Flyers of model aeroplanes and small helicopters need a fast, strong servo with a metal case for control surfaces and rotor heads. It replaces the common 23 × 12 mm size without changes to the airframe. They buy from a hobby catalogue, compare torque, speed and weight line by line, and fit it themselves with two or four screws. It sells in the upper middle of the range: cost counts, but not before strength and precision.

It works outdoors in dry weather, with dust and engine vibration. The control surface can jam, so a stall must not wreck the servo. Part of the case carries the range's bright red, which must not chip.

The maker is a small precision machine shop that assembles by hand. Its finest gear cutter is module 0.3, and it can't grind bores under 2 mm. It expects to sell 5,000 a year.

| Need | Target or limit |
|---|---|
| Peak torque at 7.4 V | 0.61 N m (6.2 kg on a 10 mm horn) |
| Torque held for long | 0.2 N m |
| Speed at 7.4 V | 1200°/s |
| Travel | at least ±75° |
| Free play at the output | at most 1.5° |
| Supply | 6.0 to 8.4 V; 20 W at 7.4 V |
| Mass without the lead's wires | 20.3 g |
| Frame opening | 23.4 × 12.4 mm |
| Frame screws | four 2.7 mm holes on 28 × 7 mm, or two M2 at 27.5 mm |
| Room | 36 mm over the tabs; 23 mm below and 13 mm above the frame's face; 10 mm beyond one end for the lead's exit |
| Horn | 25-tooth spline, 4.95 mm across; M2.5 screw, 4 mm deep |
| Receiver | 220 mm lead, three-way JR-pattern plug, 2.54 mm pitch; pulse with neutral at 1520 µs |

**Design reasoning**

**What a jammed surface does**

The worst case is a stall on a 10 mm horn. The output then gives 0.61 N m, and the horn pulls sideways with 0.61 / 0.010 = 61 N at the top of the spline. Bearings, pins and end stops are sized for this; the gears' life under it is still open. For long holding, 0.2 N m sets the heat.

**A 12 mm motor in a 12 mm body**

I want the largest motor that the opening admits: a bought coreless one, 12 mm across and 15 mm long. Its light rotor suits quick reversals. Laid along the case it would take 15 of the 23 mm, and leave under 8 mm for an output with its sensor. So it stands upright at one end, with the output beside it and the gears above both.

Its 12.1 mm bore is wider than the body and breaks through both long faces. I open each break into a clean window 3.6 mm wide, so that the wall ends at 0.22 mm thick and not in a feather edge. The output and its sensor take the space beside the motor, so the control board lies flat under both.

**The ratio has a narrow window**

After losses in lead and bridge the motor gives 4.5 mN m at stall and, with the train's drag, runs at 38,400 rpm. At 75% efficiency the torque needs 0.61 / (0.0045 × 0.75) = 181 : 1 or more. The speed, 200 rpm, allows 38,400 / 200 = 192 : 1 at most. I choose 189 : 1.

Three meshes would need 5.7 : 1 each. Even with a 7-tooth pinion that is a 40-tooth wheel, 12 mm across at module 0.3, which the case can't hold. Four meshes do it: 7:24, 8:31, 8:31 and 9:33. The largest wheel is 10.2 mm over its tips, in a room 10.6 mm wide.

The last mesh carries 0.61 / 0.00495 = 123 N on a face 2.2 mm wide. I estimate a flank pressure of about 2250 MPa, and as much in the mesh before it. Case-hardened flanks bear about 1500 MPa without end and 2400 MPa at rare peaks, so an endurance test must show how many stalls they last; if too few, both faces must be wider. Hard-anodised aluminium wheels would be lighter, but their thin skin has a soft core behind it. The wheels and the three running pinions are therefore 16MnCr5, case hardened. The motor pinion is 42CrMo4, used as heat-treated bar.

A hob can't cut a pinion right up against a larger wheel. In the three compound gears the pinion is therefore hobbed separately and has a stub of shortened teeth, pressed into a broached hole of the same form. Torque passes by the flanks, not by friction.

**Stacking the gears**

The first and third gears turn separately on one centre pin. The second gear's axis lies only 1.2 mm from the motor's, so its pin can't be rooted in the deck where the motor pinion turns. A small tower carries it above that pinion, and the second wheel is shaped like a hat to sit over the tower.

The third wheel runs above the output wheel, in a neck of the output shaft. The neck is 3.2 mm across and sees 16 × 610 / (π × 3.2³) = 95 MPa in torsion at stall, and up to about 145 MPa in bending when horn pull and tooth force oppose each other.

The pins are hardened, 1.2 mm thick. Held only in the deck, the centre pin would take the last mesh's 136 N normal force 2.5 mm above its bush: 340 N mm, or 2000 MPa. With its top in a socket of the cover, moment and stress halve, to about 1000 MPa, which steel of 60 HRC stands. The shop can't grind the gears' 1.23 mm bores, so they are reamed before hardening and gauged after it. Bronze bushes and picked shims take the end thrust and set 0.05 mm of end play.

**Output shaft, sensor and stops**

The two ball bearings stand 9 mm apart, centre to centre. With the horn pulling in the worst direction for each, horn pull and tooth force add up to about 102 + 77 = 180 N on the upper one and 41 + 58 = 100 N on the lower. An MR106 and an MR74 have static ratings of 218 and 115 N, which is enough but not generous.

A 25-tooth spline 4.95 mm across is finer than module 0.3. The output gear's blank is therefore metal injection moulded with its spline, stop finger and drive socket. Its wheel is then turned and hobbed, and its journals are ground.

A potentiometer driven from an earlier gear would not see the play of the last mesh. I put it under the output shaft, whose off-centre socket takes its D shaft one way only. Epoxy, a steel retainer and a rubber pad hold its body.

The controller clips commands at ±90°. At ±100° the finger meets flat walls in the deck. Contact is about 0.7 × 1.5 mm at a radius of 3.85 mm, so a stall presses with 158 N, close to 150 MPa. That is within 6061-T6's yield of at least 240 MPa; a hit at full speed needs testing.

**Three case parts, one set of screws**

Motor and potentiometer come from below, gears from above. A deck in one piece with the middle case holds the motor, the sensor and the lower end of every gear axis. A separate deck plate in a two-part box would add another fit between them.

Die casting is the rival at 5,000 a year, but cast alloys don't anodise to a clean bright red. All three parts are milled from 6061-T6: the middle anodised red, the others left plain. The cover's gear room, bearing seat and pin sockets are cut in one clamping. The raised deck locates the cover with 0.02 mm of play a side, half of which the anodising takes up, and two lips locate the cup.

Four M1.2 × 22 screws run through the corners, where the round motor leaves room, and engage 3.6 mm of thread in the cup. The mounting tabs belong to the cover, so the upper bearing's load passes straight to the frame.

**Board and lead**

The 0.6 mm board is soldered to the motor's two shouldered terminals and rests on a ledge at its far end. Polyester film insulates the cup below it. Three slack wires reach the potentiometer. The controller reads the command pulse at a timer input and the bridge current through a shunt. It limits the current to 2.6 A, and to 0.85 A after half a second of stall.

The flat three-core lead is bonded into a rubber grommet, which the case pinches in the end wall. The frame's opening leaves only 23.4 − 23 = 0.4 mm for a lead 1.2 mm thick, so a grommet that stands out would keep the servo from going in. The exit therefore lies in a recess of the cup's end, 1.4 mm deep and open down to the base, where the lead folds down while the servo is fitted. With the gap it has 1.4 + 0.4 = 1.8 mm, which allows an inside bend of 1.8 − 1.2 = 0.6 mm. The price is 1.1 mm of the board's length, one more clamping of the cup, no rubber nose to ease the lead's bend, and a bond that holds the lead over only 0.8 + 0.9 = 1.7 mm.

**Assembly and service**

The lower bearing and the bushes with their pins go into the deck, then the motor and its screws. The first and second gears follow, each greased. The output and third gears must go down together, in mesh, because one runs in the other's neck. Shims and cover close the top.

With the spline held at neutral, the potentiometer goes in from below, then its retainer, the grommet and the board, which is soldered from its open underside. Calibration follows, at a pad under the board; cup and case screws come last. Four screws give access to the gears; the glued potentiometer and soldered motor aren't meant to be changed.

**Check against the brief**

| Target | Verdict |
|---|---|
| 0.61 N m | To be tested: 0.0045 × 189 × 0.75 = 0.64 N m |
| 0.2 N m for long | To be tested: 0.85 A gives 0.21 N m, with about 2 W of heat in the motor. In still air the controller cuts it back once the board passes 70 °C, and so below the target: the temperature rise has to be worked out before release |
| 1200°/s | To be tested: 38,400 / 189 gives 1220°/s |
| ±75° | Met: ±90° |
| Play 1.5° | To be tested: estimated 1.3° as made |
| 6.0 to 8.4 V | To be tested at both ends |
| 20 W | To be tested: 2.6 A × 7.4 V = 19.2 W |
| 20.3 g | Missed: about 22.8 g, estimated. I keep the steel gears and stall-rated bearings. Question to the buyer before release: can the catalogue carry 22.8 g, 2.5 g over? If not, the weight has to come out of case and motor, at the expense of strength or torque; the model has no such lighter version |
| Frame opening | Met: the body is 23 × 12 mm, and the lead, 1.2 mm thick, folds into its recess, where it has 1.4 + 0.4 = 1.8 mm |
| Frame screws | Met: four 2.7 mm holes on 28 × 7 mm, and slots for two M2 at 27.5 mm |
| Room | Met: 32 of 36 mm over the tabs, 20.8 of 23 below, 11.2 of 13 above; only the lead itself stands out at the end, and can fold down within 0.4 of the 10 mm |
| Horn | Met: 25 teeth, 4.95 mm; thread 4.5 mm deep |
| Lead and plug | Met: 220 mm, three-way JR plug, 2.54 mm pitch |
| Pulse | To be tested with the firmware |
| Jammed surface | To be tested: the bearings stay within their static ratings, but the last two meshes are pressed very hard |
| Dust and vibration | To be tested: the screws have locking patches, but nothing is sealed, the windows show the motor, and the lead bends right at the grommet's face, with only 1.7 mm of bond behind it. If either fails, the windows need a cover or the lead a longer bond |
| Red that doesn't chip | Not shown: the anodised middle case can't flake like paint, but its seam and window edges are drawn sharp, where the oxide can chip. They must be rounded |
| Cost | Not costed; three milled case parts and hardened gears are the price of strength, which has to be worked out for 5,000 a year |

The thinnest margins are the bearings at stall, tooth life under repeated stalls, and speed.

design.py (build123d, millimetres) builds the pieces and their assembly, and ends with product, the parts list, where each made piece names the folder of its shop programs. Its other words: bodies: what moves as one, the first standing still; joins: how the copies of a body hold; joints: a tree, each at 0 in the pose drawn; flexible: thin and springy; stops: copies that meet at the end of a range; couples: gears, screws, belts and cables; cables: drawn only; order: each copy with the way it comes from, and how far; show: about six seconds of the product at work; in_place: wound, tied or threaded where it sits; yearly: how many are made in a year; spec: the ratings, loads, sizes and flows of such a product; drives: what moves each axis; tools: tool points with their payload. Part 1 of 2:

FILE: design.py
"""Digital coreless mini servo in a machined aluminium case: one output axis behind four spur meshes."""

import math
from collections import namedtuple

from build123d import *


# ---- Case. Heights count from the base; x runs from the motor end to the cable end.
LENGTH, WIDTH, HEIGHT, CORNER_R = 23, 12, 27.6, 0.8
LOW_SEAM, TOP_SEAM = 8.6, 19.8
EDGE, FINE_EDGE, LEAD_IN = 0.2, 0.1, 0.3
PILOT_FIT, LIP_FIT = 0.02, 0.03  # play a side, of which the anodising takes 0.01: the deck's pilot locates the cover, the lips locate the cup
PRESS, SLIP = 0.01, 0.01  # on the diameters of pins and bearing rings
TAB_SPAN, TAB_Z, TAB_TOP, TAB_R, TAB_EDGE = 32, 20.8, 21.9, 0.6, 0.15
TAB_HOLE, TAB_PITCH, TAB_GAUGE = 2.7, 28, 7  # mounting pattern of the 23 x 12 servo class
SLOT_W, SLOT_PITCH, SLOT_MOUTH_R = 2.2, 27.5, 0.3  # for M2 screws
BOSS_D, BOSS_TOP, BOSS_CHAMFER, BOSS_HOLE = 8.4, 28.7, 0.55, 5.3
WINDOW_W, WINDOW_SILL, WINDOW_TOP = 3.6, 3.3, 18.6
LINTEL_Y, LINTEL_R = 4.6, 1.5  # the window's top runs out in the motor's seat
SCREW_X, SCREW_Y, SCREW_SEAT, RECESS_R = 10.4, 4.9, 27, 1.4
SCREW_D, SCREW_PITCH, SCREW_CLEAR, HEAD_D, HEAD_H = 1.2, 0.25, 1.3, 2, 0.8
CROSS_L, CROSS_W, CROSS_DEPTH = 1.3, 0.3, 0.6
LONG_SCREW, LONG_THREAD, SHORT_SCREW = 22, 6, 2.5
CUP_THREAD, CUP_DRILL = 4.2, 5.2
CORNERS = [(sx * SCREW_X, sy * SCREW_Y) for sx in (-1, 1) for sy in (-1, 1)]
TAB_HOLES = [(sx * TAB_PITCH / 2, sy * TAB_GAUGE / 2) for sx in (-1, 1) for sy in (-1, 1)]

# ---- Gear train, 189 : 1, all cut by one hob. Tips are turned to leave the pinions a land of a quarter module; contact ratios are about 1.2.
# The fast stages have the module of the slow ones, which is the finest hob's
# Flank pressure at the pitch point at stall: 1150, 1540, 2240 and 2250 MPa. The roots are round, up to a height of fillet x module.
MODULE, PRESSURE_ANGLE = 0.3, 25
FIRST_CENTRES, MIDDLE_CENTRES, LAST_CENTRES = 4.45, 5.65, 6.3
Gear = namedtuple("Gear", "teeth shift tip backlash module angle fillet", defaults=[MODULE, PRESSURE_ANGLE, 0.35])


def involute(angle):
    return math.tan(angle) - angle


def base_d(g):
    return g.module * g.teeth * math.cos(math.radians(g.angle))


def root_d(g):
    return g.module * (g.teeth - 2.5 + 2 * g.shift)


def foot_d(g):
    """Where the flank runs into the root's round."""
    return max(root_d(g) + 2 * g.fillet * g.module, base_d(g))


def mate(small, centres, teeth, tip, backlash):
    """The wheel, shifted so that it runs with the pinion at these centres."""
    angle, both = math.radians(small.angle), small.teeth + teeth
    working = math.acos(small.module * both * math.cos(angle) / 2 / centres)
    return Gear(teeth, (involute(working) - involute(angle)) * both / 2 / math.tan(angle) - small.shift, tip, backlash)


MOTOR_PINION = Gear(7, 0.45, 2.86, 0.01)
PINION_1 = PINION_2 = Gear(8, 0.5, 3.2, 0.01)
PINION_3 = Gear(9, 0.55, 3.53, 0.01)
WHEEL_1 = mate(MOTOR_PINION, FIRST_CENTRES, 24, 7.1, 0.03)
WHEEL_2 = mate(PINION_1, MIDDLE_CENTRES, 31, 9.2, 0.03)
WHEEL_3 = WHEEL_2._replace(backlash=0.01)
OUTPUT_WHEEL = mate(PINION_3, LAST_CENTRES, 33, 10.2, 0.01)
SPLINE = Gear(25, 0.25, 4.95, 0, 0.18, 30, 0.1)  # 25T horn spline
MOTOR_X = -5
CENTRE_X = MOTOR_X + FIRST_CENTRES
TOWER_X = CENTRE_X - MIDDLE_CENTRES
OUTPUT_X = CENTRE_X + LAST_CENTRES
TRAVEL, OVERTRAVEL = 90, 10  # each way: the controller's range, and from there to the stops

# ---- Deck and gear room
DECK_UNDER, DECK_TOP, LOW_DECK, DECK_STEP_X = 18.4, 20.8, 20.1, -1.3  # the deck steps down under the second wheel
RECESS_Z, RECESS_D, ROOM_R = 19.3, 7.6, 5.3
CHANNEL_R, CHANNEL_W, CHANNEL_TOP = 3.5, 3, 26.9  # lightens the cover
TOWER_D, TOWER_TOP, TOWER_SEAT = 5, 21.75, 20.2
PINION_ROOM_D, PINION_ROOM_TOP = 3.2, 20.4
STOP_R, STOP_W, STOP_Z, STOP_ROOT_R = 4.3, 1.8, 19.3, 1
SWEEP_R, SWEEP_Z, SWEEP_CORNER = 4.8, 19.1, 0.5  # the finger's room in the deck

# ---- Gear pins. Each is pressed into a bronze bush, whose flange stops on the deck and whose land is the gear's thrust face.
PIN_D, CENTRE_PIN, TOWER_PIN, PIN_SOCKET_TOP = 1.2, 8, 6, 27.2
GEAR_PLAY = 0.03  # of a pinion on its pin, before the quench and the wheel's press fit
PIN_SEAT, PIN_SOCKET, GEAR_BORE = PIN_D - PRESS, PIN_D + SLIP, PIN_D + GEAR_PLAY
BUSH_SEAT, BUSH_PRESS, BUSH_L, BUSH_FLANGE_D, BUSH_FLANGE_T, LAND_H = 2.4, 0.02, 0.85, 3, 0.15, 0.15
THRUST_D, THRUST_H = 1.8, 0.1  # plain thrust faces, inside the pinions' roots
SHIM_D, SHIM_BORE, SHIM_T, END_PLAY = 2.2, 1.25, 0.1, 0.05  # each pin's shim is picked to give this end play

# ---- Compound gears. Each pinion has a stub of shortened teeth, which is pressed into its wheel's serration up to the full teeth.
# The fast wheels pass each other by four times the end play, the slow ones by three times.
FAST_GAP, SLOW_GAP, STUB_SHORT = 0.2, 0.15, 0.05
WHEEL_1_W, WHEEL_2_W, WHEEL_3_W, OUTPUT_WHEEL_W = 0.5, 0.6, 1, 2.2
STUB_STEP, STUB_PRESS = 0.25, 0.01  # the stub's round tips press lightly and centre the wheel
STUB_PLAY, FOOT_PLAY = 0.01, 0.05  # across a tooth of the stub, whose flanks carry the torque, and on the diameter of their feet
HAT_D, HAT_BORE, HAT_ROOF = 6.4, 5.4, 0.8  # the second wheel sits over the tower
FIRST_Z, SECOND_Z = (seat + BUSH_FLANGE_T + LAND_H for seat in (RECESS_Z, TOWER_TOP))
SECOND_TOP = 25.65  # the second pinion's bore reaches past the resultant of both tooth forces, so that the gear stays upright
WHEEL_1_Z = FIRST_Z - STUB_SHORT
WHEEL_2_Z = WHEEL_1_Z + WHEEL_1_W + FAST_GAP
THIRD_Z = WHEEL_2_Z + WHEEL_2_W
TEETH_Z = THIRD_Z + SLOW_GAP
TEETH_TOP = TEETH_Z + OUTPUT_WHEEL_W
WHEEL_3_Z = TEETH_TOP + SLOW_GAP
WHEEL_3_TOP = WHEEL_3_Z + WHEEL_3_W
THIRD_TOP = WHEEL_3_TOP + THRUST_H
HAT_DEPTH = SECOND_Z - STUB_SHORT - WHEEL_2_Z
HAT_H = HAT_DEPTH + HAT_ROOF
CEILING, HIGH_CEILING = (top + SHIM_T + END_PLAY for top in (THIRD_TOP, SECOND_TOP))
CEILING_STEP_X = -4.2
MOTOR_PINION_Z, MOTOR_PINION_TOP, MOTOR_PINION_BORE = 19.2, 20.2, 0.99
Pinion = namedtuple("Pinion", "gear z top steps lead_in")  # steps: where it is turned down, as (diameter, from, to)
Wheel = namedtuple("Wheel", "gear z width pinion")


def stub_d(g):
    return g.tip - 2 * STUB_STEP


def teeth_top(p):
    """Where a pinion's full teeth end."""
    return min([start for _, start, _ in p.steps if start > p.z], default=p.top)


SHAFT_PINION = Pinion(MOTOR_PINION, MOTOR_PINION_Z, MOTOR_PINION_TOP, [], FINE_EDGE)
FIRST_PINION = Pinion(PINION_1, FIRST_Z, THIRD_Z, [(stub_d(PINION_1), FIRST_Z, WHEEL_1_Z + WHEEL_1_W)], FINE_EDGE)
SECOND_PINION = Pinion(PINION_2, SECOND_Z, SECOND_TOP, [(stub_d(PINION_2), SECOND_Z, WHEEL_2_Z + HAT_H), (THRUST_D, SECOND_TOP - THRUST_H, SECOND_TOP)], LEAD_IN)
THIRD_PINION = Pinion(PINION_3, THIRD_Z, THIRD_TOP, [(THRUST_D, THIRD_Z, TEETH_Z), (stub_d(PINION_3), WHEEL_3_Z, WHEEL_3_TOP), (THRUST_D, WHEEL_3_TOP, THIRD_TOP)], 0)
FIRST_WHEEL = Wheel(WHEEL_1, WHEEL_1_Z, WHEEL_1_W, PINION_1)
SECOND_WHEEL = Wheel(WHEEL_2, WHEEL_2_Z, WHEEL_2_W, PINION_2)
THIRD_WHEEL = Wheel(WHEEL_3, WHEEL_3_Z, WHEEL_3_W, PINION_3)

# ---- Output gear and its bearings (bore, outside, width). A stall on a 10 mm horn puts up to 180 N on the upper and 100 N on the lower.
UPPER_BEARING, UPPER_Z = (6, 10, 2.5), 24.7  # MR106, static rating 218 N
LOWER_BEARING, LOWER_Z = (4, 7, 2), 16  # MR74, static rating 115 N
BEARING_PRESS = 0.008  # an m5 journal
COVER_SEAT_D, UPPER_JOURNAL = UPPER_BEARING[1] + SLIP, UPPER_BEARING[0] + BEARING_PRESS  # the cover slides over the upper bearing
DECK_SEAT_D, LOWER_JOURNAL = LOWER_BEARING[1] - PRESS, LOWER_BEARING[0] - SLIP
COVER_SEAT_TOP = UPPER_Z + UPPER_BEARING[2] + END_PLAY  # so that the case screws never load the bearings
DECK_SEAT_TOP = LOWER_Z + LOWER_BEARING[2]
RING_SHARE, BALL_SHARE, CAGE_W = 0.3, 0.55, 0.3  # rings and balls as shares of a bearing's section
UPPER_RELIEF_D, LOWER_RELIEF_D, RELIEF = 7.6, 5.8, 0.1  # clear of the inner rings
WELL_D, WEB_T = 7.2, 0.6  # the lower bearing's way in, and the web that it stands on
HUB_D, NECK_D, COLLAR_D = 4.8, 3.2, 6.8  # the third wheel runs in the neck
RIM_D, RIM_DEPTH = 7.2, 1.2  # the wheel is cored out from below
COLLAR_Z, COLLAR_TOP = WHEEL_3_TOP + SLOW_GAP, UPPER_Z
SPLINE_Z, SPLINE_TOP, SPLINE_CHAMFER = 27.15, 32, 0.3
HORN_SCREW, HORN_PITCH, HORN_THREAD, HORN_DRILL, HORN_CSK = 2.5, 0.45, 4.5, 5.6, 2.7  # for an M2.5 horn screw
SOCKET_W, SOCKET_L, SOCKET_Y, SOCKET_TOP = 1.2, 2.6, -0.2, 18.9  # off centre, so that the potentiometer's D shaft enters one way only

# ---- Motor, 12 x 15 coreless
MOTOR_D, MOTOR_L, CAP_L, CAN_R, MOTOR_BORE = 12, 15, 1.3, 0.7, 12.1
CAN_BORE, CAN_FACE, MAGNET_D, MAGNET_L, TUBE_D = 9.6, 2, 6.2, 8.4, 3  # the can's wall returns the magnet's flux
MAGNET_GAP, AIR_GAP, RUNNING, DISC_T, COMMUTATOR_D, BRUSH_W, BRUSH_H = 0.6, 0.2, 0.02, 0.9, 2, 0.3, 0.8
SHAFT_D, PILOT_D, PILOT_H, PILOT_SEAT = 1, 4, 0.45, 0.55
MOTOR_SCREW_Y, MOTOR_SCREW_SEAT, COUNTERBORE = 3.8, 19.25, 2.2
TERMINAL_Y, TERMINAL_D, TERMINAL_L = 3.6, 0.6, 2.4
STANDOFF_D, STANDOFF_L = 1.2, 1.4  # the terminals' shoulders set the board's height
MOTOR_SCREWS = [(MOTOR_X, s * MOTOR_SCREW_Y) for s in (-1, 1)]

# ---- Potentiometer and its retainer. Epoxy fills the play in the keyed pocket, so that the body cannot turn.
POT_D, POT_H, POT_FLAT, POT_R, POT_PLAY = 8, 4, 3.15, 2.1, 0.05
POT_SHAFT, POT_SHAFT_TOP = 1.6, 18.7
SPLIT_W, SPLIT_DEPTH = 0.3, 3.2  # the shaft's end is split and springs 0.03 a side, so it has no play; drawn as fitted
POT_FLOOR, POT_PIN_Y, POT_PIN_PITCH, POT_PIN = 1, 2.9, 1.6, (0.7, 0.3, 1.6)
POT_TOP = LOWER_Z - WEB_T
POT_Z = POT_TOP - POT_H
PAD_D, PAD_T, PAD_SQUEEZE = 3, 1, 0.2  # rubber between retainer and body: 4 to 13 N over the tolerance of the body's height
BAY_TOP = POT_Z - PAD_T + PAD_SQUEEZE
RETAINER_X, RETAINER_Y, RETAINER_T, RETAINER_R, TONGUE_ROOT_R = 2, 3.4, 0.5, 1.1, 0.5
SCALLOP_R = MOTOR_D / 2 + 0.25  # clear of the motor
RETAINER_THREAD, RETAINER_DRILL = 2.5, 3.3
RETAINER_SCREWS = [(RETAINER_X, s * RETAINER_Y) for s in (-1, 1)]

# ---- Room for the electronics
END_WALL_X, BAY_Y, BAY_R = 9.2, 4.7, 2.1  # in the middle case; the wall is thick enough for the lead's recess
VAULT_X, VAULT_TOP = 3.6, 13.6  # the bay rises beyond the retainer's screws, to lighten the case
LIP_FROM, LIP_TO, LIP_H = -0.5, 5.9, 0.8
CUP_Y, CUP_R, FLOOR = 5.3, 3, 0.6
BOARD_T, BOARD_PLAY, BOARD_HOLE = 0.6, 0.2, 0.8
LEDGE_X, LEDGE_Z = 8.6, DECK_UNDER - MOTOR_L - STANDOFF_L - BOARD_T  # the board rests on three points: both terminals, and this ledge at its far end
FILM_T, FILM_PLAY = 0.1, 0.2
LEAD_PAD_X, LEAD_PAD_PITCH, POT_PAD_Y = 4.7, 1.6, 3.8
MOTOR_PADS = [(MOTOR_X, s * TERMINAL_Y) for s in (-1, 1)]
LEAD_PADS = [(LEAD_PAD_X, k * LEAD_PAD_PITCH) for k in (-1, 0, 1)]  # signal, plus, minus
POT_PADS = [(OUTPUT_X + k * POT_PIN_PITCH, POT_PAD_Y) for k in (-1, 0, 1)]

# ---- Grommet, lead and plug
CORE_D = 1.2
WIRE_D, WIRE_BOW = 0.6, 1.3  # the potentiometer's wires
NOTCH_W, NOTCH_H, SQUEEZE = 5.4, 2.6, 0.3  # the case pinches the grommet onto the lead
LEAD_Z = LOW_SEAM - NOTCH_H / 2
FLANGE_W, FLANGE_H, FLANGE_T, GROMMET_R = 6.8, 3.8, 0.8, 0.5
INNER_FLANGE_W, FOOT_W = 5.2, 4.4  # the foot presses the board onto its ledge
EXIT_X, EXIT_W = 10.1, 7  # floor and width of the recess in the cup's end, where the lead folds down while the servo passes the frame
CHEEK_W = 1.4  # the outer flange is two cheeks, which leave the lead's way down free
LEAD_OUT = 3  # the lead is drawn straight up to here, beyond the case's end
PLUG_L, PLUG_W, PLUG_T, PLUG_PITCH = 14.5, 7.9, 2.7, 2.54  # JR servo plug, for 0.64 square pins
PLUG_GRIP_L, PLUG_GRIP_T, PLUG_MOUTH, CONTACT_W = 5.5, 3.2, 1, 1.7
PLUG_KEY = 0.5  # bevels that let it into the receiver one way only
CRIMP_X, CRIMP_D, CONTACT_END, CONTACT_HOLE = 2, 1.4, 13.5, 0.7
LATCH_FROM, LATCH_TO, LATCH_W, LATCH_WINDOW = 6, 9, 1.1, 11
PLUG_AT, PLUG_HEADING, PLUG_LEAN = (15.9, -17.2, 4.2), 8, 9
TIE_AT, TIE_HEADING = (8.5, -18.8, 2.8), 27
TIE_W, TIE_H, TIE_R, TIE_BAND, TIE_LAP, TIE_T = 6, 4.9, 2.2, 2.2, 1.5, 0.1

UP = (Align.CENTER, Align.CENTER, Align.MIN)
DOWN = (Align.CENTER, Align.CENTER, Align.MAX)


def level(z):
    return Plane.XY.offset(z)


def polar(r, degrees):
    return r * math.cos(math.radians(degrees)), r * math.sin(math.radians(degrees))


def half_tooth(g, r):
    """Half the angle that a tooth takes up at radius r."""
    angle = math.radians(g.angle)
    thick = g.module * (math.pi / 2 + 2 * g.shift * math.tan(angle)) - g.backlash
    return math.degrees(thick / g.module / g.teeth + involute(angle) - involute(math.acos(min(base_d(g) / 2 / r, 1))))


def toothed(g):
    """An involute gear's outline, with a tooth on +x. Each flank is two arcs."""
    root, foot, tip, step = root_d(g) / 2, foot_d(g) / 2, g.tip / 2, 360 / g.teeth
    at = lambda k, r, side: polar(r, k * step + side * half_tooth(g, r))
    flank = [foot + share * (tip - foot) for share in (0, 0.12, 0.3, 0.62, 1)]
    with BuildSketch(mode=Mode.PRIVATE) as outline:
        with BuildLine():
            for k in range(g.teeth):
                for side in (-1, 1):
                    ThreePointArc(*(at(k, r, side) for r in flank[:3]))
                    ThreePointArc(*(at(k, r, side) for r in flank[2:]))
                ThreePointArc(*(at(k, tip, side) for side in (-1, 0, 1)))
                ThreePointArc(at(k, foot, 1), at(k + 0.5, root, 0), at(k + 1, foot, -1))
        make_face()
    return outline.sketch


def serration(g):
    """The broached hole that takes a pinion's stub. It follows the stub's involute flanks and round tips."""
    with BuildSketch(mode=Mode.PRIVATE) as outline:
        add(toothed(g._replace(tip=stub_d(g) - STUB_PRESS, backlash=g.backlash - STUB_PLAY)))
        Circle((foot_d(g) + FOOT_PLAY) / 2)
    return outline.sketch


def tip_chamfer(g, top, size):
    """The section that a chamfer takes off the top ends of the teeth."""
    with BuildSketch(Plane.XZ, mode=Mode.PRIVATE) as section:
        Polygon((g.tip / 2 - size, top), (g.tip / 2 + size, top - 2 * size), (g.tip / 2 + size, top), align=None)
    return section.sketch


def finger_sweep():
    """The room of the stop finger; its two end walls lie flat on the finger's flanks."""
    with BuildSketch(mode=Mode.PRIVATE) as outline:
        Circle(SWEEP_R)
        wall, corner = TRAVEL + OVERTRAVEL, -STOP_W / 2 / math.sin(math.radians(TRAVEL + OVERTRAVEL))
        x, y = polar(2 * SWEEP_R, wall)
        Polygon((corner, 0), (corner + x, y), (-2 * SWEEP_R, 0), (corner + x, -y), align=None, mode=Mode.SUBTRACT)
        fillet(outline.vertices().group_by(Axis.X)[0], SWEEP_CORNER)
    return outline.sketch


def meshing(a, turn, b, toward):
    """How gear b stands when it meshes with gear a, which stands at turn; b lies in the direction toward."""
    return toward + 180 + 180 / b.teeth - (turn - toward) * a.teeth / b.teeth


def gear_room(inset=0):
    with BuildSketch(mode=Mode.PRIVATE) as outline:
        SlotCenterToCenter(2 * OUTPUT_X, 2 * (ROOM_R - inset))
    return outline.sketch


def cup_room(inset=0, end=END_WALL_X):
    """Round under the motor, square at the cable end."""
    with BuildSketch(mode=Mode.PRIVATE) as outline:
        with Locations((MOTOR_X, 0)):
            Rectangle(end - inset - MOTOR_X, 2 * (CUP_Y - inset), align=(Align.MIN, Align.CENTER))
        fillet(outline.vertices().group_by(Axis.X)[-1], CUP_R - inset)
        with Locations((MOTOR_X, 0)):
            Circle(CUP_Y - inset)
    return outline.sketch


def pot_outline(play=0):
    with BuildSketch(mode=Mode.PRIVATE) as outline:
        Circle(POT_D / 2 + play)
        with Locations((POT_FLAT + play, 0)):
            Rectangle(POT_D, POT_D, align=(Align.MIN, Align.CENTER), mode=Mode.SUBTRACT)
        fillet(outline.vertices().group_by(Axis.X)[-1], POT_R + play)
    return outline.sketch


def make_gear_cover():
    with BuildPart() as cover:
        with BuildSketch(level(TAB_Z)) as tabs:
            RectangleRounded(TAB_SPAN, WIDTH, TAB_R)
            with GridLocations(SLOT_PITCH + 2 * SLOT_W, 0, 2, 1):
                SlotCenterToCenter(2 * SLOT_W, SLOT_W, mode=Mode.SUBTRACT)
            fillet([v for v in tabs.vertices() if abs(v.X) > TAB_SPAN / 2 - FINE_EDGE and abs(v.Y) < SLOT_W], SLOT_MOUTH_R)
        extrude(amount=TAB_TOP - TAB_Z)
        chamfer(cover.edges().group_by(Axis.Z)[-1], TAB_EDGE)
        with Locations(*[(x, y, TAB_TOP) for x, y in TAB_HOLES]):
            CounterSinkHole(TAB_HOLE / 2, TAB_HOLE / 2 + TAB_EDGE, TAB_TOP - TAB_Z, 90)
        with BuildSketch(level(TOP_SEAM)):
            RectangleRounded(LENGTH, WIDTH, CORNER_R)
        extrude(amount=HEIGHT - TOP_SEAM)
        chamfer(cover.edges().group_by(Axis.Z)[0], FINE_EDGE)
        # Open recesses for the screw heads
        with BuildSketch(level(SCREW_SEAT)):
            with GridLocations(2 * (SCREW_X + RECESS_R), 2 * (SCREW_Y + RECESS_R), 2, 2):
                RectangleRounded(4 * RECESS_R, 4 * RECESS_R, RECESS_R)
        extrude(amount=HEIGHT - SCREW_SEAT, mode=Mode.SUBTRACT)
        chamfer(cover.edges().group_by(Axis.Z)[-1], EDGE)
        with Locations(*[(x, y, TOP_SEAM) for x, y in CORNERS]):
            Cylinder(SCREW_CLEAR / 2, HEIGHT - TOP_SEAM, align=UP, mode=Mode.SUBTRACT)
        with Locations((OUTPUT_X, 0, HEIGHT)):
            Cylinder(BOSS_D / 2, BOSS_TOP - HEIGHT, align=UP)
        chamfer(cover.edges().group_by(Axis.Z)[-1], BOSS_CHAMFER)
        # Gear room, and a channel round the rib that holds the pins; the rib is higher over the second gear
        with BuildSketch(level(TOP_SEAM)):
            add(gear_room())
        extrude(amount=CEILING - TOP_SEAM, mode=Mode.SUBTRACT)
        with BuildSketch(level(CEILING)):
            with Locations((-OUTPUT_X, 0)):
                SlotArc(Edge.make_circle(CHANNEL_R, start_angle=90, end_angle=270), CHANNEL_W)
            with Locations(*[((CENTRE_X - OUTPUT_X) / 2, s * CHANNEL_R) for s in (-1, 1)]):
                SlotCenterToCenter(CENTRE_X + OUTPUT_X, CHANNEL_W)
        extrude(amount=CHANNEL_TOP - CEILING, mode=Mode.SUBTRACT)
        with BuildSketch(level(CEILING)), Locations((CEILING_STEP_X, 0)):
            Rectangle(CEILING_STEP_X + OUTPUT_X + CHANNEL_R, 2 * CHANNEL_R, align=(Align.MAX, Align.CENTER))
        extrude(amount=HIGH_CEILING - CEILING, mode=Mode.SUBTRACT)
        for x, mouth in ((CENTRE_X, CEILING), (TOWER_X, HIGH_CEILING)):
            with Locations((x, 0, mouth)):
                Cylinder(PIN_SOCKET / 2, PIN_SOCKET_TOP - mouth, align=UP, mode=Mode.SUBTRACT)
                Cone(PIN_SOCKET / 2 + EDGE, PIN_SOCKET / 2, EDGE, align=UP, mode=Mode.SUBTRACT)
        # Seat of the upper bearing
        with Locations((OUTPUT_X, 0, CEILING)):
            Cone(COVER_SEAT_D / 2 + EDGE, COVER_SEAT_D / 2, EDGE, align=UP, mode=Mode.SUBTRACT)
            Cylinder(COVER_SEAT_D / 2, COVER_SEAT_TOP - CEILING, align=UP, mode=Mode.SUBTRACT)
            Cylinder(UPPER_RELIEF_D / 2, COVER_SEAT_TOP + RELIEF - CEILING, align=UP, mode=Mode.SUBTRACT)
            Cylinder(BOSS_HOLE / 2, BOSS_TOP - CEILING, align=UP, mode=Mode.SUBTRACT)
    return cover.part


def make_middle_case():
    with BuildPart() as case:
        with BuildSketch(level(LOW_SEAM)):
            RectangleRounded(LENGTH, WIDTH, CORNER_R)
        extrude(amount=TOP_SEAM - LOW_SEAM)
        # The raised deck is the cover's pilot; two lips are the cup's
        with BuildSketch(level(TOP_SEAM)):
            add(gear_room(PILOT_FIT))
        extrude(amount=DECK_TOP - TOP_SEAM)
        chamfer(case.edges().group_by(Axis.Z)[-1], EDGE)
        with Locations((DECK_STEP_X, 0, LOW_DECK)):
            Box(LENGTH, WIDTH, DECK_TOP - LOW_DECK, align=(Align.MAX, Align.CENTER, Align.MIN), mode=Mode.SUBTRACT)
        with Locations(((LIP_FROM + LIP_TO) / 2, 0, LOW_SEAM)):
            Box(LIP_TO - LIP_FROM, 2 * (CUP_Y - LIP_FIT), LIP_H, align=DOWN)
        chamfer(case.edges().group_by(Axis.Z)[0].filter_by(Axis.X), LEAD_IN)
        with Locations((TOWER_X, 0, LOW_DECK)):
            Cylinder(TOWER_D / 2, TOWER_TOP - LOW_DECK, align=UP)
        # From above: recess for the first wheel, room for the stop finger, seats of the lower bearing and the bushes, motor screws
        with Locations((CENTRE_X, 0, RECESS_Z)):
            Cylinder(RECESS_D / 2, TOWER_TOP - RECESS_Z, align=UP, mode=Mode.SUBTRACT)
        with BuildSketch(level(SWEEP_Z)), Locations((OUTPUT_X, 0)):
            add(finger_sweep())
        extrude(amount=DECK_TOP - SWEEP_Z, mode=Mode.SUBTRACT)
        with BuildSketch(Plane.XZ), Locations((OUTPUT_X, 0)):
            Polygon((0, POT_TOP), (LOWER_RELIEF_D / 2, POT_TOP), (LOWER_RELIEF_D / 2, LOWER_Z), (DECK_SEAT_D / 2, LOWER_Z), (DECK_SEAT_D / 2, DECK_SEAT_TOP),
                    (WELL_D / 2, DECK_SEAT_TOP + (WELL_D - DECK_SEAT_D) / 2), (WELL_D / 2, DECK_TOP), (0, DECK_TOP), align=None)
        revolve(axis=Axis((OUTPUT_X, 0, 0), (0, 0, 1)), mode=Mode.SUBTRACT)
        for x, mouth, end in ((CENTRE_X, RECESS_Z, DECK_UNDER), (TOWER_X, TOWER_TOP, TOWER_SEAT)):
            with Locations((x, 0, mouth)):
                Cylinder(BUSH_SEAT / 2, mouth - end, align=DOWN, mode=Mode.SUBTRACT)
                Cone(BUSH_SEAT / 2, BUSH_SEAT / 2 + FINE_EDGE, FINE_EDGE, align=DOWN, mode=Mode.SUBTRACT)
        with Locations(*[(x, y, LOW_DECK) for x, y in MOTOR_SCREWS]):
            CounterBoreHole(SCREW_CLEAR / 2, COUNTERBORE / 2, LOW_DECK - MOTOR_SCREW_SEAT, LOW_DECK - DECK_UNDER)
        with Locations(*[(x, y, LOW_SEAM) for x, y in CORNERS]):
            Cylinder(SCREW_CLEAR / 2, TOP_SEAM - LOW_SEAM, align=UP, mode=Mode.SUBTRACT)
        # From below: motor bore with its windows, pilot seat and room for the pinion
        with BuildSketch(level(LOW_SEAM)):
            with Locations((MOTOR_X, 0)):
                Circle(MOTOR_BORE / 2)
                Rectangle(WINDOW_W, 2 * WIDTH)
        extrude(amount=DECK_UNDER - LOW_SEAM, mode=Mode.SUBTRACT)
        with BuildSketch(level(DECK_UNDER)), Locations((MOTOR_X, 0)), GridLocations(0, 2 * LINTEL_Y + WIDTH, 1, 2):
            RectangleRounded(WINDOW_W, WIDTH, LINTEL_R)
        extrude(amount=WINDOW_TOP - DECK_UNDER, mode=Mode.SUBTRACT)
        with Locations((MOTOR_X, 0, DECK_UNDER)):
            Cylinder(PILOT_D / 2, PILOT_SEAT, align=UP, mode=Mode.SUBTRACT)
            Cylinder(PINION_ROOM_D / 2, PINION_ROOM_TOP - DECK_UNDER, align=UP, mode=Mode.SUBTRACT)
        # Keyed pocket for the potentiometer, the bay under it and the retainer's threads
        with BuildSketch(level(BAY_TOP)), Locations((OUTPUT_X, 0)):
            add(pot_outline(POT_PLAY))
        extrude(amount=POT_TOP - BAY_TOP, mode=Mode.SUBTRACT)
        with BuildSketch(level(BAY_TOP)) as bay:
            with Locations((MOTOR_X, 0)):
                Rectangle(END_WALL_X - MOTOR_X, 2 * BAY_Y, align=(Align.MIN, Align.CENTER))
            fillet(bay.vertices().group_by(Axis.X)[-1], BAY_R)
        extrude(amount=LOW_SEAM - LIP_H - BAY_TOP, mode=Mode.SUBTRACT)
        with BuildSketch(level(BAY_TOP)), Locations((VAULT_X, 0)):
            RectangleRounded(END_WALL_X - VAULT_X, 2 * BAY_Y, BAY_R, align=(Align.MIN, Align.CENTER))
        extrude(amount=VAULT_TOP - BAY_TOP, mode=Mode.SUBTRACT)
        with Locations(*[(x, y, BAY_TOP) for x, y in RETAINER_SCREWS]):
            Cylinder(SCREW_D / 2, RETAINER_THREAD, align=UP, mode=Mode.SUBTRACT)
            Cylinder((SCREW_D - SCREW_PITCH) / 2, RETAINER_DRILL, align=UP, mode=Mode.SUBTRACT)
    return case.part


def make_bottom_cup():
    with BuildPart() as cup:
        with BuildSketch():
            RectangleRounded(LENGTH, WIDTH, CORNER_R)
        extrude(amount=LOW_SEAM)
        chamfer(cup.edges().group_by(Axis.Z)[0], EDGE)
        chamfer(cup.edges().group_by(Axis.Z)[-1], FINE_EDGE)
        # The board's cable end lies on a ledge above the floor
        with BuildSketch(level(FLOOR)):
            add(cup_room(end=LEDGE_X))
        extrude(amount=LOW_SEAM, mode=Mode.SUBTRACT)
        with BuildSketch(level(LEDGE_Z)):
            add(cup_room())
        extrude(amount=LOW_SEAM, mode=Mode.SUBTRACT)
        with BuildSketch(level(WINDOW_SILL)):
            with Locations((MOTOR_X, 0)):
                Circle(MOTOR_BORE / 2)
                Rectangle(WINDOW_W, 2 * WIDTH)
        extrude(amount=LOW_SEAM, mode=Mode.SUBTRACT)
        with Locations((END_WALL_X, 0, LOW_SEAM)):
            Box(2 * CUP_R, NOTCH_W, NOTCH_H, align=DOWN, mode=Mode.SUBTRACT)
        # Recess for the folded lead, open down to the base
        with Locations((EXIT_X, 0, 0)):
            Box(LENGTH, EXIT_W, LOW_SEAM, align=(Align.MIN, Align.CENTER, Align.MIN), mode=Mode.SUBTRACT)
        with Locations(*[(x, y, LOW_SEAM) for x, y in CORNERS]):
            Hole(SCREW_D / 2, CUP_THREAD)
            Hole((SCREW_D - SCREW_PITCH) / 2, CUP_DRILL)
    return cup.part


def make_output_gear():
    """Its origin lies in the end of its lower journal."""
    lower, upper, top = LOWER_JOURNAL / 2, UPPER_JOURNAL / 2, SPLINE_TOP - LOWER_Z
    with BuildPart() as gear:
        with BuildSketch(level(SPLINE_Z - LOWER_Z)):
            add(toothed(SPLINE))
        extrude(amount=SPLINE_TOP - SPLINE_Z)
        revolve(tip_chamfer(SPLINE, top, SPLINE_CHAMFER), axis=Axis.Z, mode=Mode.SUBTRACT)
        with BuildSketch(Plane.XZ):
            rows = [(0, LOWER_Z), (lower - LEAD_IN, LOWER_Z), (lower, LOWER_Z + LEAD_IN), (lower, DECK_SEAT_TOP), (HUB_D / 2, DECK_SEAT_TOP), (HUB_D / 2, TEETH_TOP),
                    (NECK_D / 2, TEETH_TOP), (NECK_D / 2, COLLAR_Z), (COLLAR_D / 2, COLLAR_Z), (COLLAR_D / 2, COLLAR_TOP), (upper, COLLAR_TOP),
                    (upper, SPLINE_Z - LEAD_IN), (upper - LEAD_IN, SPLINE_Z), (0, SPLINE_Z)]
            Polygon(*[(r, z - LOWER_Z) for r, z in rows], align=None)
        revolve(axis=Axis.Z)
        with BuildSketch(level(TEETH_Z - LOWER_Z)):
            add(toothed(OUTPUT_WHEEL))
        extrude(amount=OUTPUT_WHEEL_W)
        # Underside: cored web, stop finger and drive socket
        with BuildSketch(level(TEETH_Z - LOWER_Z)):
            Circle(RIM_D / 2)
            Circle(HUB_D / 2, mode=Mode.SUBTRACT)
        extrude(amount=RIM_DEPTH, mode=Mode.SUBTRACT)
        with BuildSketch(level(STOP_Z - LOWER_Z)) as finger:
            Circle(STOP_R)
            Rectangle(2 * STOP_R, STOP_W, align=(Align.MIN, Align.CENTER), mode=Mode.INTERSECT)
            Circle(HUB_D / 2)
            fillet(finger.vertices().sort_by_distance((HUB_D / 2, 0, 0))[:2], STOP_ROOT_R)
        extrude(amount=TEETH_Z + RIM_DEPTH - STOP_Z)
        with BuildSketch(), Locations((0, SOCKET_Y)):
            SlotOverall(SOCKET_L, SOCKET_W)
        extrude(amount=SOCKET_TOP - LOWER_Z, mode=Mode.SUBTRACT)
        chamfer(gear.faces().sort_by(Axis.Z)[0].inner_wires()[0].edges(), EDGE)
        with Locations((0, 0, top)):
            CounterSinkHole(HORN_SCREW / 2, HORN_CSK / 2, HORN_THREAD, 90)
            Hole((HORN_SCREW - HORN_PITCH) / 2, HORN_DRILL)
    return gear.part


def pinion(p, bore=GEAR_BORE):
    with BuildPart() as gear:
        extrude(toothed(p.gear), amount=p.top - p.z)
        for d, start, end in p.steps:
            with BuildSketch(level(start - p.z)):
                Circle(p.gear.tip)
                Circle(d / 2, mode=Mode.SUBTRACT)
            extrude(amount=end - start, mode=Mode.SUBTRACT)
        if p.lead_in:
            revolve(tip_chamfer(p.gear, teeth_top(p) - p.z, p.lead_in), axis=Axis.Z, mode=Mode.SUBTRACT)
        Cylinder(bore / 2, p.top - p.z, align=UP, mode=Mode.SUBTRACT)
        Cone(bore / 2 + FINE_EDGE, bore / 2, FINE_EDGE, align=UP, mode=Mode.SUBTRACT)
    return gear.part


def wheel(w, hat=False):
    with BuildPart() as gear:
        extrude(toothed(w.gear), amount=w.width)
        if hat:
            Cylinder(HAT_D / 2, HAT_H, align=UP)
            Cylinder(HAT_BORE / 2, HAT_DEPTH, align=UP, mode=Mode.SUBTRACT)
        extrude(serration(w.pinion), amount=HAT_H if hat else w.width, mode=Mode.SUBTRACT)
    return gear.part


def make_motor_pinion():
    return pinion(SHAFT_PINION, MOTOR_PINION_BORE)


def make_first_pinion():
    return pinion(FIRST_PINION)


def make_second_pinion():
    return pinion(SECOND_PINION)


def make_third_gear():
    """The last stage's pinion, which carries the third wheel."""
    return pinion(THIRD_PINION)


def make_first_wheel():
    return wheel(FIRST_WHEEL)


def make_second_wheel():
    return wheel(SECOND_WHEEL, hat=True)


def make_third_wheel():
    return wheel(THIRD_WHEEL)


def make_pin_bush():
    """Its origin lies in the underside of its flange."""
    with BuildPart() as bush:
        Cylinder((BUSH_SEAT + BUSH_PRESS) / 2, BUSH_L, align=DOWN)
        chamfer(bush.edges().group_by(Axis.Z)[0], FINE_EDGE)
        Cylinder(BUSH_FLANGE_D / 2, BUSH_FLANGE_T, align=UP)
        Cylinder(THRUST_D / 2, BUSH_FLANGE_T + LAND_H, align=UP)
        with Locations((0, 0, BUSH_FLANGE_T + LAND_H)):
            CounterSinkHole(PIN_SEAT / 2, PIN_SEAT / 2 + FINE_EDGE / 2, 2 * BUSH_L, 90)
    return bush.part


def make_retainer():
    """Its origin lies between the screws; the tongue reaches the middle of the potentiometer."""
    with BuildPart() as plate:
        with BuildSketch():
            SlotCenterToCenter(2 * RETAINER_Y, 2 * RETAINER_R, rotation=90)
            Rectangle(OUTPUT_X - RETAINER_X, PAD_D, align=(Align.MIN, Align.CENTER))
            with Locations((OUTPUT_X - RETAINER_X, 0)):
                Circle(PAD_D / 2)
            with Locations((MOTOR_X - RETAINER_X, 0)):
                Circle(SCALLOP_R, mode=Mode.SUBTRACT)
            with GridLocations(0, 2 * RETAINER_Y, 1, 2):
                Circle(SCREW_CLEAR / 2, mode=Mode.SUBTRACT)
        extrude(amount=RETAINER_T)
        fillet(plate.edges().filter_by(Axis.Z).sort_by_distance((RETAINER_R, 0, 0))[:2], TONGUE_ROOT_R)
    return plate.part


def make_pressure_pad():
    with BuildPart() as pad:
        Cylinder(PAD_D / 2, PAD_T, align=UP)
    return pad.part


def make_board():
    with BuildPart() as board:
        with BuildSketch():
            add(cup_room(BOARD_PLAY))
            with Locations(*MOTOR_PADS, *LEAD_PADS):
                Circle(BOARD_HOLE / 2, mode=Mode.SUBTRACT)
            with Locations(*POT_PADS):
                Circle(WIRE_D / 2, mode=Mode.SUBTRACT)
        extrude(amount=BOARD_T)
    return board.part


def make_film():
    with BuildPart() as film:
        extrude(cup_room(FILM_PLAY, LEDGE_X), amount=FILM_T)
    return film.part


def make_grommet():
    """Its origin lies on the lead's middle line, in the floor of the cup's recess."""
    wall = EXIT_X - END_WALL_X
    with BuildPart() as grommet:
        with BuildSketch(Plane.YZ):
            Rectangle(NOTCH_W, NOTCH_H + SQUEEZE)
        extrude(amount=-wall)
        with BuildSketch(Plane.YZ), GridLocations(FLANGE_W - CHEEK_W, 0, 2, 1):
            RectangleRounded(CHEEK_W, NOTCH_H, GROMMET_R)
        extrude(amount=FLANGE_T)
        with BuildSketch(Plane.YZ.offset(-wall)):
            RectangleRounded(INNER_FLANGE_W, FLANGE_H, GROMMET_R)
            Rectangle(FOOT_W, LEAD_Z - LEDGE_Z - BOARD_T + SQUEEZE, align=(Align.CENTER, Align.MAX))
        extrude(amount=-FLANGE_T)
        with BuildSketch(Plane.YZ):
            SlotCenterToCenter(2 * CORE_D, CORE_D)
        extrude(amount=wall + 2 * FLANGE_T, both=True, mode=Mode.SUBTRACT)
    return grommet.part


# ---- Bought parts


def screw(length):
    with BuildPart() as part:
        Cylinder(HEAD_D / 2, HEAD_H, align=UP)
        fillet(part.edges().group_by(Axis.Z)[-1], HEAD_H / 2)
        Cylinder(SCREW_D / 2, length, align=DOWN)
        chamfer(part.edges().group_by(Axis.Z)[0], SCREW_PITCH / 2)
        for plane in (Plane.XZ, Plane.YZ):
            with BuildSketch(plane), Locations((0, HEAD_H)):
                Polygon((-CROSS_L / 2, 0), (-CROSS_L / 6, -CROSS_DEPTH), (CROSS_L / 6, -CROSS_DEPTH), (CROSS_L / 2, 0), align=None)
            extrude(amount=CROSS_W / 2, both=True, mode=Mode.SUBTRACT)
    return part.part


def dowel(d, length):
    with BuildPart() as part:
        Cylinder(d / 2, length, align=UP)
        chamfer(part.edges().filter_by(GeomType.CIRCLE), d / 10)
    return part.part


def shim():
    with BuildPart() as part:
        Cylinder(SHIM_D / 2, SHIM_T, align=UP)
        Cylinder(SHIM_BORE / 2, SHIM_T, align=UP, mode=Mode.SUBTRACT)
    return part.part


def bearing_outer(size):
    bore, outside, width = size
    section = (outside - bore) / 2
    with BuildPart() as ring:
        Cylinder(outside / 2, width, align=UP)
        chamfer(ring.edges().filter_by(GeomType.CIRCLE), FINE_EDGE)
        Cylinder(outside / 2 - RING_SHARE * section, width, align=UP, mode=Mode.SUBTRACT)
        with Locations((0, 0, width / 2)):
            Torus((bore + outside) / 4, BALL_SHARE * section / 2 + SLIP, mode=Mode.SUBTRACT)
    return ring.part


def bearing_inner(size, balls):
    """Balls and cage are one with the inner ring"""
    bore, outside, width = size
    race, section = (bore + outside) / 4, (outside - bore) / 2
    with BuildPart() as ring:
        Cylinder(bore / 2 + RING_SHARE * section, width, align=UP)
        with Locations((0, 0, width / 2)):
            Cylinder(race + CAGE_W / 2, CAGE_W)
            with PolarLocations(race, balls):
                Sphere(BALL_SHARE * section / 2, rotation=(0, 0, 180))
        Cylinder(bore / 2, width, align=UP, mode=Mode.SUBTRACT)
    return ring.part


def make_motor_can():
    """The motor's origin lies in its front face."""
    with BuildPart() as can:
        Cylinder(MOTOR_D / 2, MOTOR_L - CAP_L, align=DOWN)
        fillet(can.edges().group_by(Axis.Z)[-1], CAN_R)
        Cylinder(PILOT_D / 2 - SLIP, PILOT_H, align=UP)
        with Locations((0, 0, -CAN_FACE)):
            Cylinder(CAN_BORE / 2, MOTOR_L, align=DOWN, mode=Mode.SUBTRACT)
            Cylinder(TUBE_D / 2, MAGNET_L + MAGNET_GAP, align=DOWN)
        Cylinder(SHAFT_D / 2 + RUNNING, 2 * MOTOR_L, mode=Mode.SUBTRACT)
        with GridLocations(0, 2 * MOTOR_SCREW_Y, 1, 2):
            Cylinder(SCREW_D / 2, CAN_FACE, align=DOWN, mode=Mode.SUBTRACT)
    return can.part


def make_motor_magnet():
    with BuildPart() as magnet:
        with BuildSketch(level(-CAN_FACE - MAGNET_GAP)):
            Circle(MAGNET_D / 2)
            Circle(TUBE_D / 2, mode=Mode.SUBTRACT)
        extrude(amount=-MAGNET_L)
    return magnet.part


def make_motor_rotor():
    """Shaft, self-supporting cup winding and commutator."""
    top, rim, disc, end = MOTOR_PINION_TOP - DECK_UNDER, -CAN_FACE - 2 * AIR_GAP, -CAN_FACE - MAGNET_GAP - MAGNET_L - FINE_EDGE, CAP_L - MOTOR_L
    shaft, inner, outer, drum = SHAFT_D / 2, MAGNET_D / 2 + AIR_GAP, CAN_BORE / 2 - AIR_GAP, COMMUTATOR_D / 2
    with BuildPart() as rotor:
        with BuildSketch(Plane.XZ):
            Polygon((0, top), (shaft, top), (shaft, disc), (inner, disc), (inner, rim), (outer, rim), (outer, disc - DISC_T), (drum, disc - DISC_T), (drum, end), (0, end), align=None)
        revolve(axis=Axis.Z)
    return rotor.part


def make_motor_cap():
    with BuildPart() as cap:
        with BuildSketch(level(-MOTOR_L)):
            Circle(MOTOR_D / 2)
            with GridLocations(0, 2 * TERMINAL_Y, 1, 2):
                Circle(TERMINAL_D / 2, mode=Mode.SUBTRACT)
        extrude(amount=CAP_L)
    return cap.part


def make_motor_terminal():
    """A shouldered pin with its brush, which reaches toward -y to the commutator."""
    with BuildPart() as pin:
        Cylinder(TERMINAL_D / 2, TERMINAL_L, align=DOWN)
        Cylinder(STANDOFF_D / 2, STANDOFF_L, align=DOWN)
        Cylinder(TERMINAL_D / 2, CAP_L + 1.5 * BRUSH_H, align=UP)
        with Locations((0, 0, CAP_L + BRUSH_H)):
            Box(BRUSH_W, TERMINAL_Y - COMMUTATOR_D / 2, BRUSH_H, align=(Align.CENTER, Align.MAX, Align.CENTER))
    return pin.part


def make_pot_body():
    with BuildPart() as body:
        extrude(pot_outline(), amount=POT_H)
        chamfer(body.edges().group_by(Axis.Z)[-1], LEAD_IN)
        with Locations((0, 0, POT_H)):
            Hole(POT_SHAFT / 2 + RUNNING, POT_H - POT_FLOOR)
        with Locations((0, POT_PIN_Y)), GridLocations(POT_PIN_PITCH, 0, 3, 1):
            Box(*POT_PIN, align=DOWN)
    return body.part


def make_pot_shaft():
    with BuildPart() as shaft:
        with Locations((0, 0, POT_FLOOR)):
            Cylinder(POT_SHAFT / 2, POT_SHAFT_TOP - POT_Z - POT_FLOOR, align=UP)
        chamfer(shaft.edges().group_by(Axis.Z)[-1], LEAD_IN)
        with Locations((0, SOCKET_Y + SOCKET_W / 2, POT_SHAFT_TOP - POT_Z)):
            Box(2 * POT_SHAFT, POT_SHAFT, SPLIT_DEPTH, align=(Align.CENTER, Align.MIN, Align.MAX), mode=Mode.SUBTRACT)
        with Locations((0, SOCKET_Y, POT_SHAFT_TOP - POT_Z)):
            Box(2 * POT_SHAFT, SPLIT_W, SPLIT_DEPTH, align=DOWN, mode=Mode.SUBTRACT)
    return shaft.part


def make_plug():
    """The lead enters at the origin; the three ways lie one above the other, their latches toward -y."""
    along = (Align.MIN, Align.MIN, Align.CENTER)
    with BuildPart() as plug:
        with Locations((0, -PLUG_T / 2)):
            Box(PLUG_L, PLUG_T, PLUG_W, align=along)
            chamfer(plug.edges().filter_by(Axis.X).group_by(Axis.Y)[-1], PLUG_KEY)
            Box(PLUG_GRIP_L, PLUG_GRIP_T, PLUG_W, align=along)
        chamfer(plug.faces().sort_by(Axis.X)[-1].edges(), EDGE)
        with BuildSketch(Plane.YZ), GridLocations(0, PLUG_PITCH, 1, 3):
            Rectangle(CONTACT_W, CONTACT_W)
        extrude(amount=CONTACT_END, mode=Mode.SUBTRACT)
        with BuildSketch(Plane.YZ), GridLocations(0, PLUG_PITCH, 1, 3):
            Rectangle(PLUG_MOUTH, PLUG_MOUTH)
        extrude(amount=PLUG_L, mode=Mode.SUBTRACT)
        with BuildSketch(Plane.XZ), GridLocations(0, PLUG_PITCH, 1, 3):
            with Locations((LATCH_FROM, 0)):
                Rectangle(LATCH_WINDOW - LATCH_FROM, CONTACT_W, align=(Align.MIN, Align.CENTER))
                Rectangle(LATCH_TO - LATCH_FROM, LATCH_W, align=(Align.MIN, Align.CENTER), mode=Mode.SUBTRACT)
        extrude(amount=PLUG_T, mode=Mode.SUBTRACT)
    return plug.part


def make_contact():
    """A crimp barrel, and a box for the pin."""
    with BuildPart() as contact:
        with BuildSketch(Plane.YZ.offset(LATCH_TO)):
            Rectangle(CONTACT_W, CONTACT_W)
            Rectangle(CONTACT_HOLE, CONTACT_HOLE, mode=Mode.SUBTRACT)
        extrude(amount=CONTACT_END - LATCH_TO)
        with BuildSketch(Plane.YZ.offset(LATCH_TO)):
            Circle(CRIMP_D / 2)
        extrude(amount=CRIMP_X - LATCH_TO)
    return contact.part


def make_twist_tie():
    """Foil with a wire core, lapped three times round the folded lead."""
    with BuildPart() as tie:
        for lap, layers in ((-1, 1), (0, 2), (1, 1)):
            for out, width in ((layers * TIE_T, TIE_BAND), ((layers + 1) * TIE_T, 3 * TIE_T)):
                with BuildSketch(Plane.YZ.offset(lap * TIE_LAP)):
                    RectangleRounded(TIE_W + 2 * out, TIE_H + 2 * out, TIE_R + out)
                extrude(amount=width / 2, both=True)
        with BuildSketch(Plane.YZ):
            RectangleRounded(TIE_W, TIE_H, TIE_R)
        extrude(amount=2 * TIE_BAND, both=True, mode=Mode.SUBTRACT)
    return tie.part

# ---- Places
THIRD_TURN = meshing(OUTPUT_WHEEL, 0, PINION_3, 180)
SECOND_TURN = meshing(WHEEL_3, THIRD_TURN, PINION_2, 180)
FIRST_TURN = meshing(WHEEL_2, SECOND_TURN, PINION_1, 0)
MOTOR_TURN = meshing(WHEEL_1, FIRST_TURN, MOTOR_PINION, 180)
MOTOR = Pos(MOTOR_X, 0, DECK_UNDER)
PLUG = Pos(PLUG_AT) * Rot(0, 0, PLUG_HEADING) * Rot(PLUG_LEAN, 0, 0)
TIE = Pos(TIE_AT) * Rot(0, 0, TIE_HEADING)


def tied(lane, way):
    """The ribbon's pass through the tie, in one of four lanes."""
    return [(*(TIE * Pos(s * way * TIE_BAND, (1.5 - lane) * CORE_D, CORE_D)).position, 0) for s in (-1, 1)]


# The ribbon's signal core from the grommet to the plug: x, y, z, and how far the other two cores swing to its left from hanging under it
RIBBON = [
    (17.7, -1.3, 7.2, 40), (20.1, -1.7, 6.9, 5), (22.4, -3, 6.2, -12), (23.9, -4.8, 5, -25), (24.1, -6.9, 4, -25), (22.4, -8.4, 3.3, -15), (18.9, -9.8, 3.2, 0),
    (15.6, -11.7, 3.4, 0), (12.4, -14.2, 3.8, 0), *tied(0, -1),
    (2.5, -17.3, 3.5, 12), (-1.6, -17.2, 3, 25), (-5.7, -18.2, 2.8, 25), (-9.1, -20.5, 2.9, 20), (-11.6, -24.2, 3, 8), (-12.6, -28.5, 3, 0), (-12, -32, 3, 12),
    (-10.1, -34.8, 3, 22), (-7.7, -35.3, 3, 25), (-5, -33.5, 3, 22), (-2.3, -30.2, 3.1, 15), (0.9, -26.3, 3.4, 8), (3.9, -23.6, 3.8, 0), *tied(3, 1),
    (14.2, -20, 4.4, 10), (17.9, -20.9, 4.6, 15), (22.2, -22.1, 4.6, 15), (26.2, -24, 4.6, 10), (29.2, -25.5, 4.6, 10), (31.1, -25.1, 4.6, 10), (31.9, -23.4, 4.6, 10),
    (31, -21.9, 4.6, 5), (28, -20.4, 4.6, 0), (24.4, -19.6, 4.6, 0), (20.4, -19.4, 4.6, 0), (16.6, -19.3, 4.6, 0), (13.6, -18.6, 4.4, 0), *tied(2, -1),
    (3.6, -22.2, 3.8, 0), (0.5, -24.8, 3.4, -8), (-2.6, -28.5, 3.1, -15), (-5.6, -32.3, 3, -22), (-7.9, -34, 3, -25), (-9.6, -33.5, 3, -22), (-10.9, -31.3, 3, -12),
    (-11.3, -28.2, 3, 0), (-10.4, -24.6, 3, -10), (-8.2, -21.4, 2.9, -20), (-5.2, -19.5, 2.8, -25), (-1.5, -18.6, 3, -25), (2.5, -18.6, 3.5, -12), *tied(1, 1),
    (13.5, -17, 5.1, 0),
]


def cable(d, finish, points, ways):
    """Each point is passed in the direction that ways gives it, or else from the point before to the point after."""
    points = [Vector(p) for p in points]
    ways = {k % len(points): Vector(way) for k, way in ways.items()}
    return {"d": d, "finish": finish, "through": [["case", list(p), list((ways[k] if k in ways else points[k + 1] - points[k - 1]).normalized())] for k, p in enumerate(points)]}


def core(k, finish):
    """A core of the lead from its pad to its contact: 0 is the signal, 1 plus, 2 minus."""
    y, (pad_x, pad_y) = (k - 1) * CORE_D, LEAD_PADS[k]
    mouth, crimp = ((PLUG * Pos(x, 0, (1 - k) * PLUG_PITCH)).position for x in (0, CRIMP_X))
    points = [(pad_x, pad_y, LEDGE_Z + BOARD_T), (END_WALL_X - FLANGE_T, y, LEAD_Z), (LENGTH / 2 + LEAD_OUT, y, LEAD_Z)]
    for before, (*at, swing), after in zip([RIBBON[0], *RIBBON], RIBBON, [*RIBBON[1:], RIBBON[-1]]):
        left = Vector(before[1] - after[1], after[0] - before[0]).normalized()
        down, aside = polar(k * CORE_D, swing)
        points.append(Vector(at) + left * aside - Vector(0, 0, down))
    return cable(CORE_D, finish, [*points, mouth, crimp], {0: (0, 0, 1), 1: (1, 0, 0), 2: (1, 0, 0), -2: crimp - mouth, -1: crimp - mouth})


def pot_wire(k, finish):
    """From the potentiometer's pin to its pad, with a bow of slack."""
    (x, y), start, end = POT_PADS[k], POT_Z - POT_PIN[2], LEDGE_Z + BOARD_T
    return cable(WIRE_D, finish, [(x, POT_PIN_Y, start), (x - WIRE_BOW, (POT_PIN_Y + y) / 2, (start + end) / 2), (x, y, end)], {0: (0, 0, -1), -1: (0, 0, -1)})


if __name__ == "__main__":
    long_screw, short_screw, terminal, contact = screw(LONG_SCREW), screw(SHORT_SCREW), make_motor_terminal(), make_contact()
    pin_bush, thrust_shim = make_pin_bush(), shim()
    assembly = Compound(children=[
        Location() * make_middle_case(),  # Middle case-1
        Location() * make_gear_cover(),  # Gear cover-1
        Location() * make_bottom_cup(),  # Bottom cup-1
        *[Pos(x, y, SCREW_SEAT) * long_screw for x, y in CORNERS],  # Case screw
        MOTOR * make_motor_can(),  # Motor can-1
        MOTOR * make_motor_magnet(),  # Motor magnet-1
        MOTOR * make_motor_rotor(),  # Motor rotor-1
        MOTOR * make_motor_cap(),  # Motor cap-1
        *[MOTOR * Rot(0, 0, a) * Pos(0, TERMINAL_Y, -MOTOR_L) * terminal for a in (0, 180)],  # Motor terminal
        *[Pos(x, y, MOTOR_SCREW_SEAT) * short_screw for x, y in MOTOR_SCREWS],  # Short screw
        Pos(MOTOR_X, 0, MOTOR_PINION_Z) * Rot(0, 0, MOTOR_TURN) * make_motor_pinion(),  # Motor pinion-1
        *[Pos(x, 0, z) * pin_bush for x, z in ((CENTRE_X, RECESS_Z), (TOWER_X, TOWER_TOP))],  # Pin bush
        Pos(CENTRE_X, 0, RECESS_Z - BUSH_L) * dowel(PIN_D, CENTRE_PIN),  # Centre pin-1
        Pos(TOWER_X, 0, TOWER_TOP - BUSH_L) * dowel(PIN_D, TOWER_PIN),  # Tower pin-1
        Pos(CENTRE_X, 0, FIRST_WHEEL.z) * Rot(0, 0, FIRST_TURN) * make_first_wheel(),  # First wheel-1
        Pos(CENTRE_X, 0, FIRST_PINION.z) * Rot(0, 0, FIRST_TURN) * make_first_pinion(),  # First pinion-1
        Pos(TOWER_X, 0, SECOND_WHEEL.z) * Rot(0, 0, SECOND_TURN) * make_second_wheel(),  # Second wheel-1
        Pos(TOWER_X, 0, SECOND_PINION.z) * Rot(0, 0, SECOND_TURN) * make_second_pinion(),  # Second pinion-1
        Pos(CENTRE_X, 0, THIRD_Z) * Rot(0, 0, THIRD_TURN) * make_third_gear(),  # Third gear-1
        Pos(CENTRE_X, 0, THIRD_WHEEL.z) * Rot(0, 0, THIRD_TURN) * make_third_wheel(),  # Third wheel-1
        *[Pos(x, 0, z - SHIM_T) * thrust_shim for x, z in ((CENTRE_X, CEILING), (TOWER_X, HIGH_CEILING))],  # Thrust shim
        Pos(OUTPUT_X, 0, LOWER_Z) * make_output_gear(),  # Output gear-1
        Pos(OUTPUT_X, 0, UPPER_Z) * bearing_outer(UPPER_BEARING),  # Upper bearing outer-1
        Pos(OUTPUT_X, 0, UPPER_Z) * bearing_inner(UPPER_BEARING, 12),  # Upper bearing inner-1
        Pos(OUTPUT_X, 0, LOWER_Z) * bearing_outer(LOWER_BEARING),  # Lower bearing outer-1
        Pos(OUTPUT_X, 0, LOWER_Z) * bearing_inner(LOWER_BEARING, 11),  # Lower bearing inner-1
        Pos(OUTPUT_X, 0, POT_Z) * make_pot_body(),  # Potentiometer-1
        Pos(OUTPUT_X, 0, POT_Z) * make_pot_shaft(),  # Potentiometer shaft-1
        Pos(RETAINER_X, 0, BAY_TOP - RETAINER_T) * make_retainer(),  # Retainer-1
        Pos(OUTPUT_X, 0, BAY_TOP) * make_pressure_pad(),  # Pressure pad-1
        *[Pos(x, y, BAY_TOP - RETAINER_T) * Rot(180, 0, 0) * short_screw for x, y in RETAINER_SCREWS],  # Short screw
        Pos(0, 0, LEDGE_Z) * make_board(),  # Control board-1
        Pos(0, 0, FLOOR) * make_film(),  # Insulating film-1
        Pos(EXIT_X, 0, LEAD_Z) * make_grommet(),  # Grommet-1
        PLUG * make_plug(),  # Plug-1
        *[PLUG * Pos(0, 0, k * PLUG_PITCH) * contact for k in (-1, 0, 1)],  # Plug contact
        TIE * make_twist_tie(),  # Twist tie-1
    ])

MOTOR_NAME = "coreless DC motor 1215, N38SH magnet, 7.4 V, 40000 rpm, 4.7 mN m and 2.7 A at stall"
POT_NAME = "servo potentiometer 5 kOhm, 8 mm, 220 degrees, split D shaft"
PLUG_NAME = "JR servo plug on a 220 mm supply and signal lead, 3 way, 2.54 mm, 8.4 V DC 3 A"
UPPER_NAME, LOWER_NAME = "ball bearing MR106 6x10x2.5, greased", "ball bearing MR74 4x7x2, greased"
MOTOR_COPIES = ["Motor can-1", "Motor magnet-1", "Motor rotor-1", "Motor cap-1", "Motor terminal-1", "Motor terminal-2"]
Z = [0, 0, 1]
GEAR_STEEL = "case-hardening steel 16MnCr5"
ABOVE, BELOW = {"from": Z, "travel": 15}, {"from": [0, 0, -1], "travel": 25}


def thread(male, start, end):
    return {"male": male, "d": SCREW_D, "pitch": SCREW_PITCH, "from": start, "to": end}


def hinge(name, x, z):
    return {"name": name, "type": "hinge", "on": "case", "moves": name, "at": [x, 0, z], "axis": Z}


def mesh(follows, drive, small, large, between):
    return {"follows": follows, "drive": drive, "ratio": -large.teeth / small.teeth, "between": between}


product = {
    "name": "Digital coreless mini servo, 6.2 kg cm, aluminium case",
    "yearly": 5000,
    "pieces": {
        "Gear cover": {"folder": "gear_cover", "material": "aluminium 6061-T6", "finish": "aluminium"},
        "Middle case": {"folder": "middle_case", "material": "aluminium 6061-T6", "finish": "#d81e26 anodised aluminium"},
        "Bottom cup": {"folder": "bottom_cup", "material": "aluminium 6061-T6", "finish": "aluminium"},
        "Motor pinion": {"folder": "motor_pinion", "material": "alloy steel 42CrMo4", "finish": "steel"},
        "First wheel": {"folder": "first_wheel", "material": GEAR_STEEL, "finish": "steel"},
        "Second wheel": {"folder": "second_wheel", "material": GEAR_STEEL, "finish": "steel"},
        "Third wheel": {"folder": "third_wheel", "material": GEAR_STEEL, "finish": "steel"},
        "First pinion": {"folder": "first_pinion", "material": GEAR_STEEL, "finish": "steel"},
        "Second pinion": {"folder": "second_pinion", "material": GEAR_STEEL, "finish": "steel"},
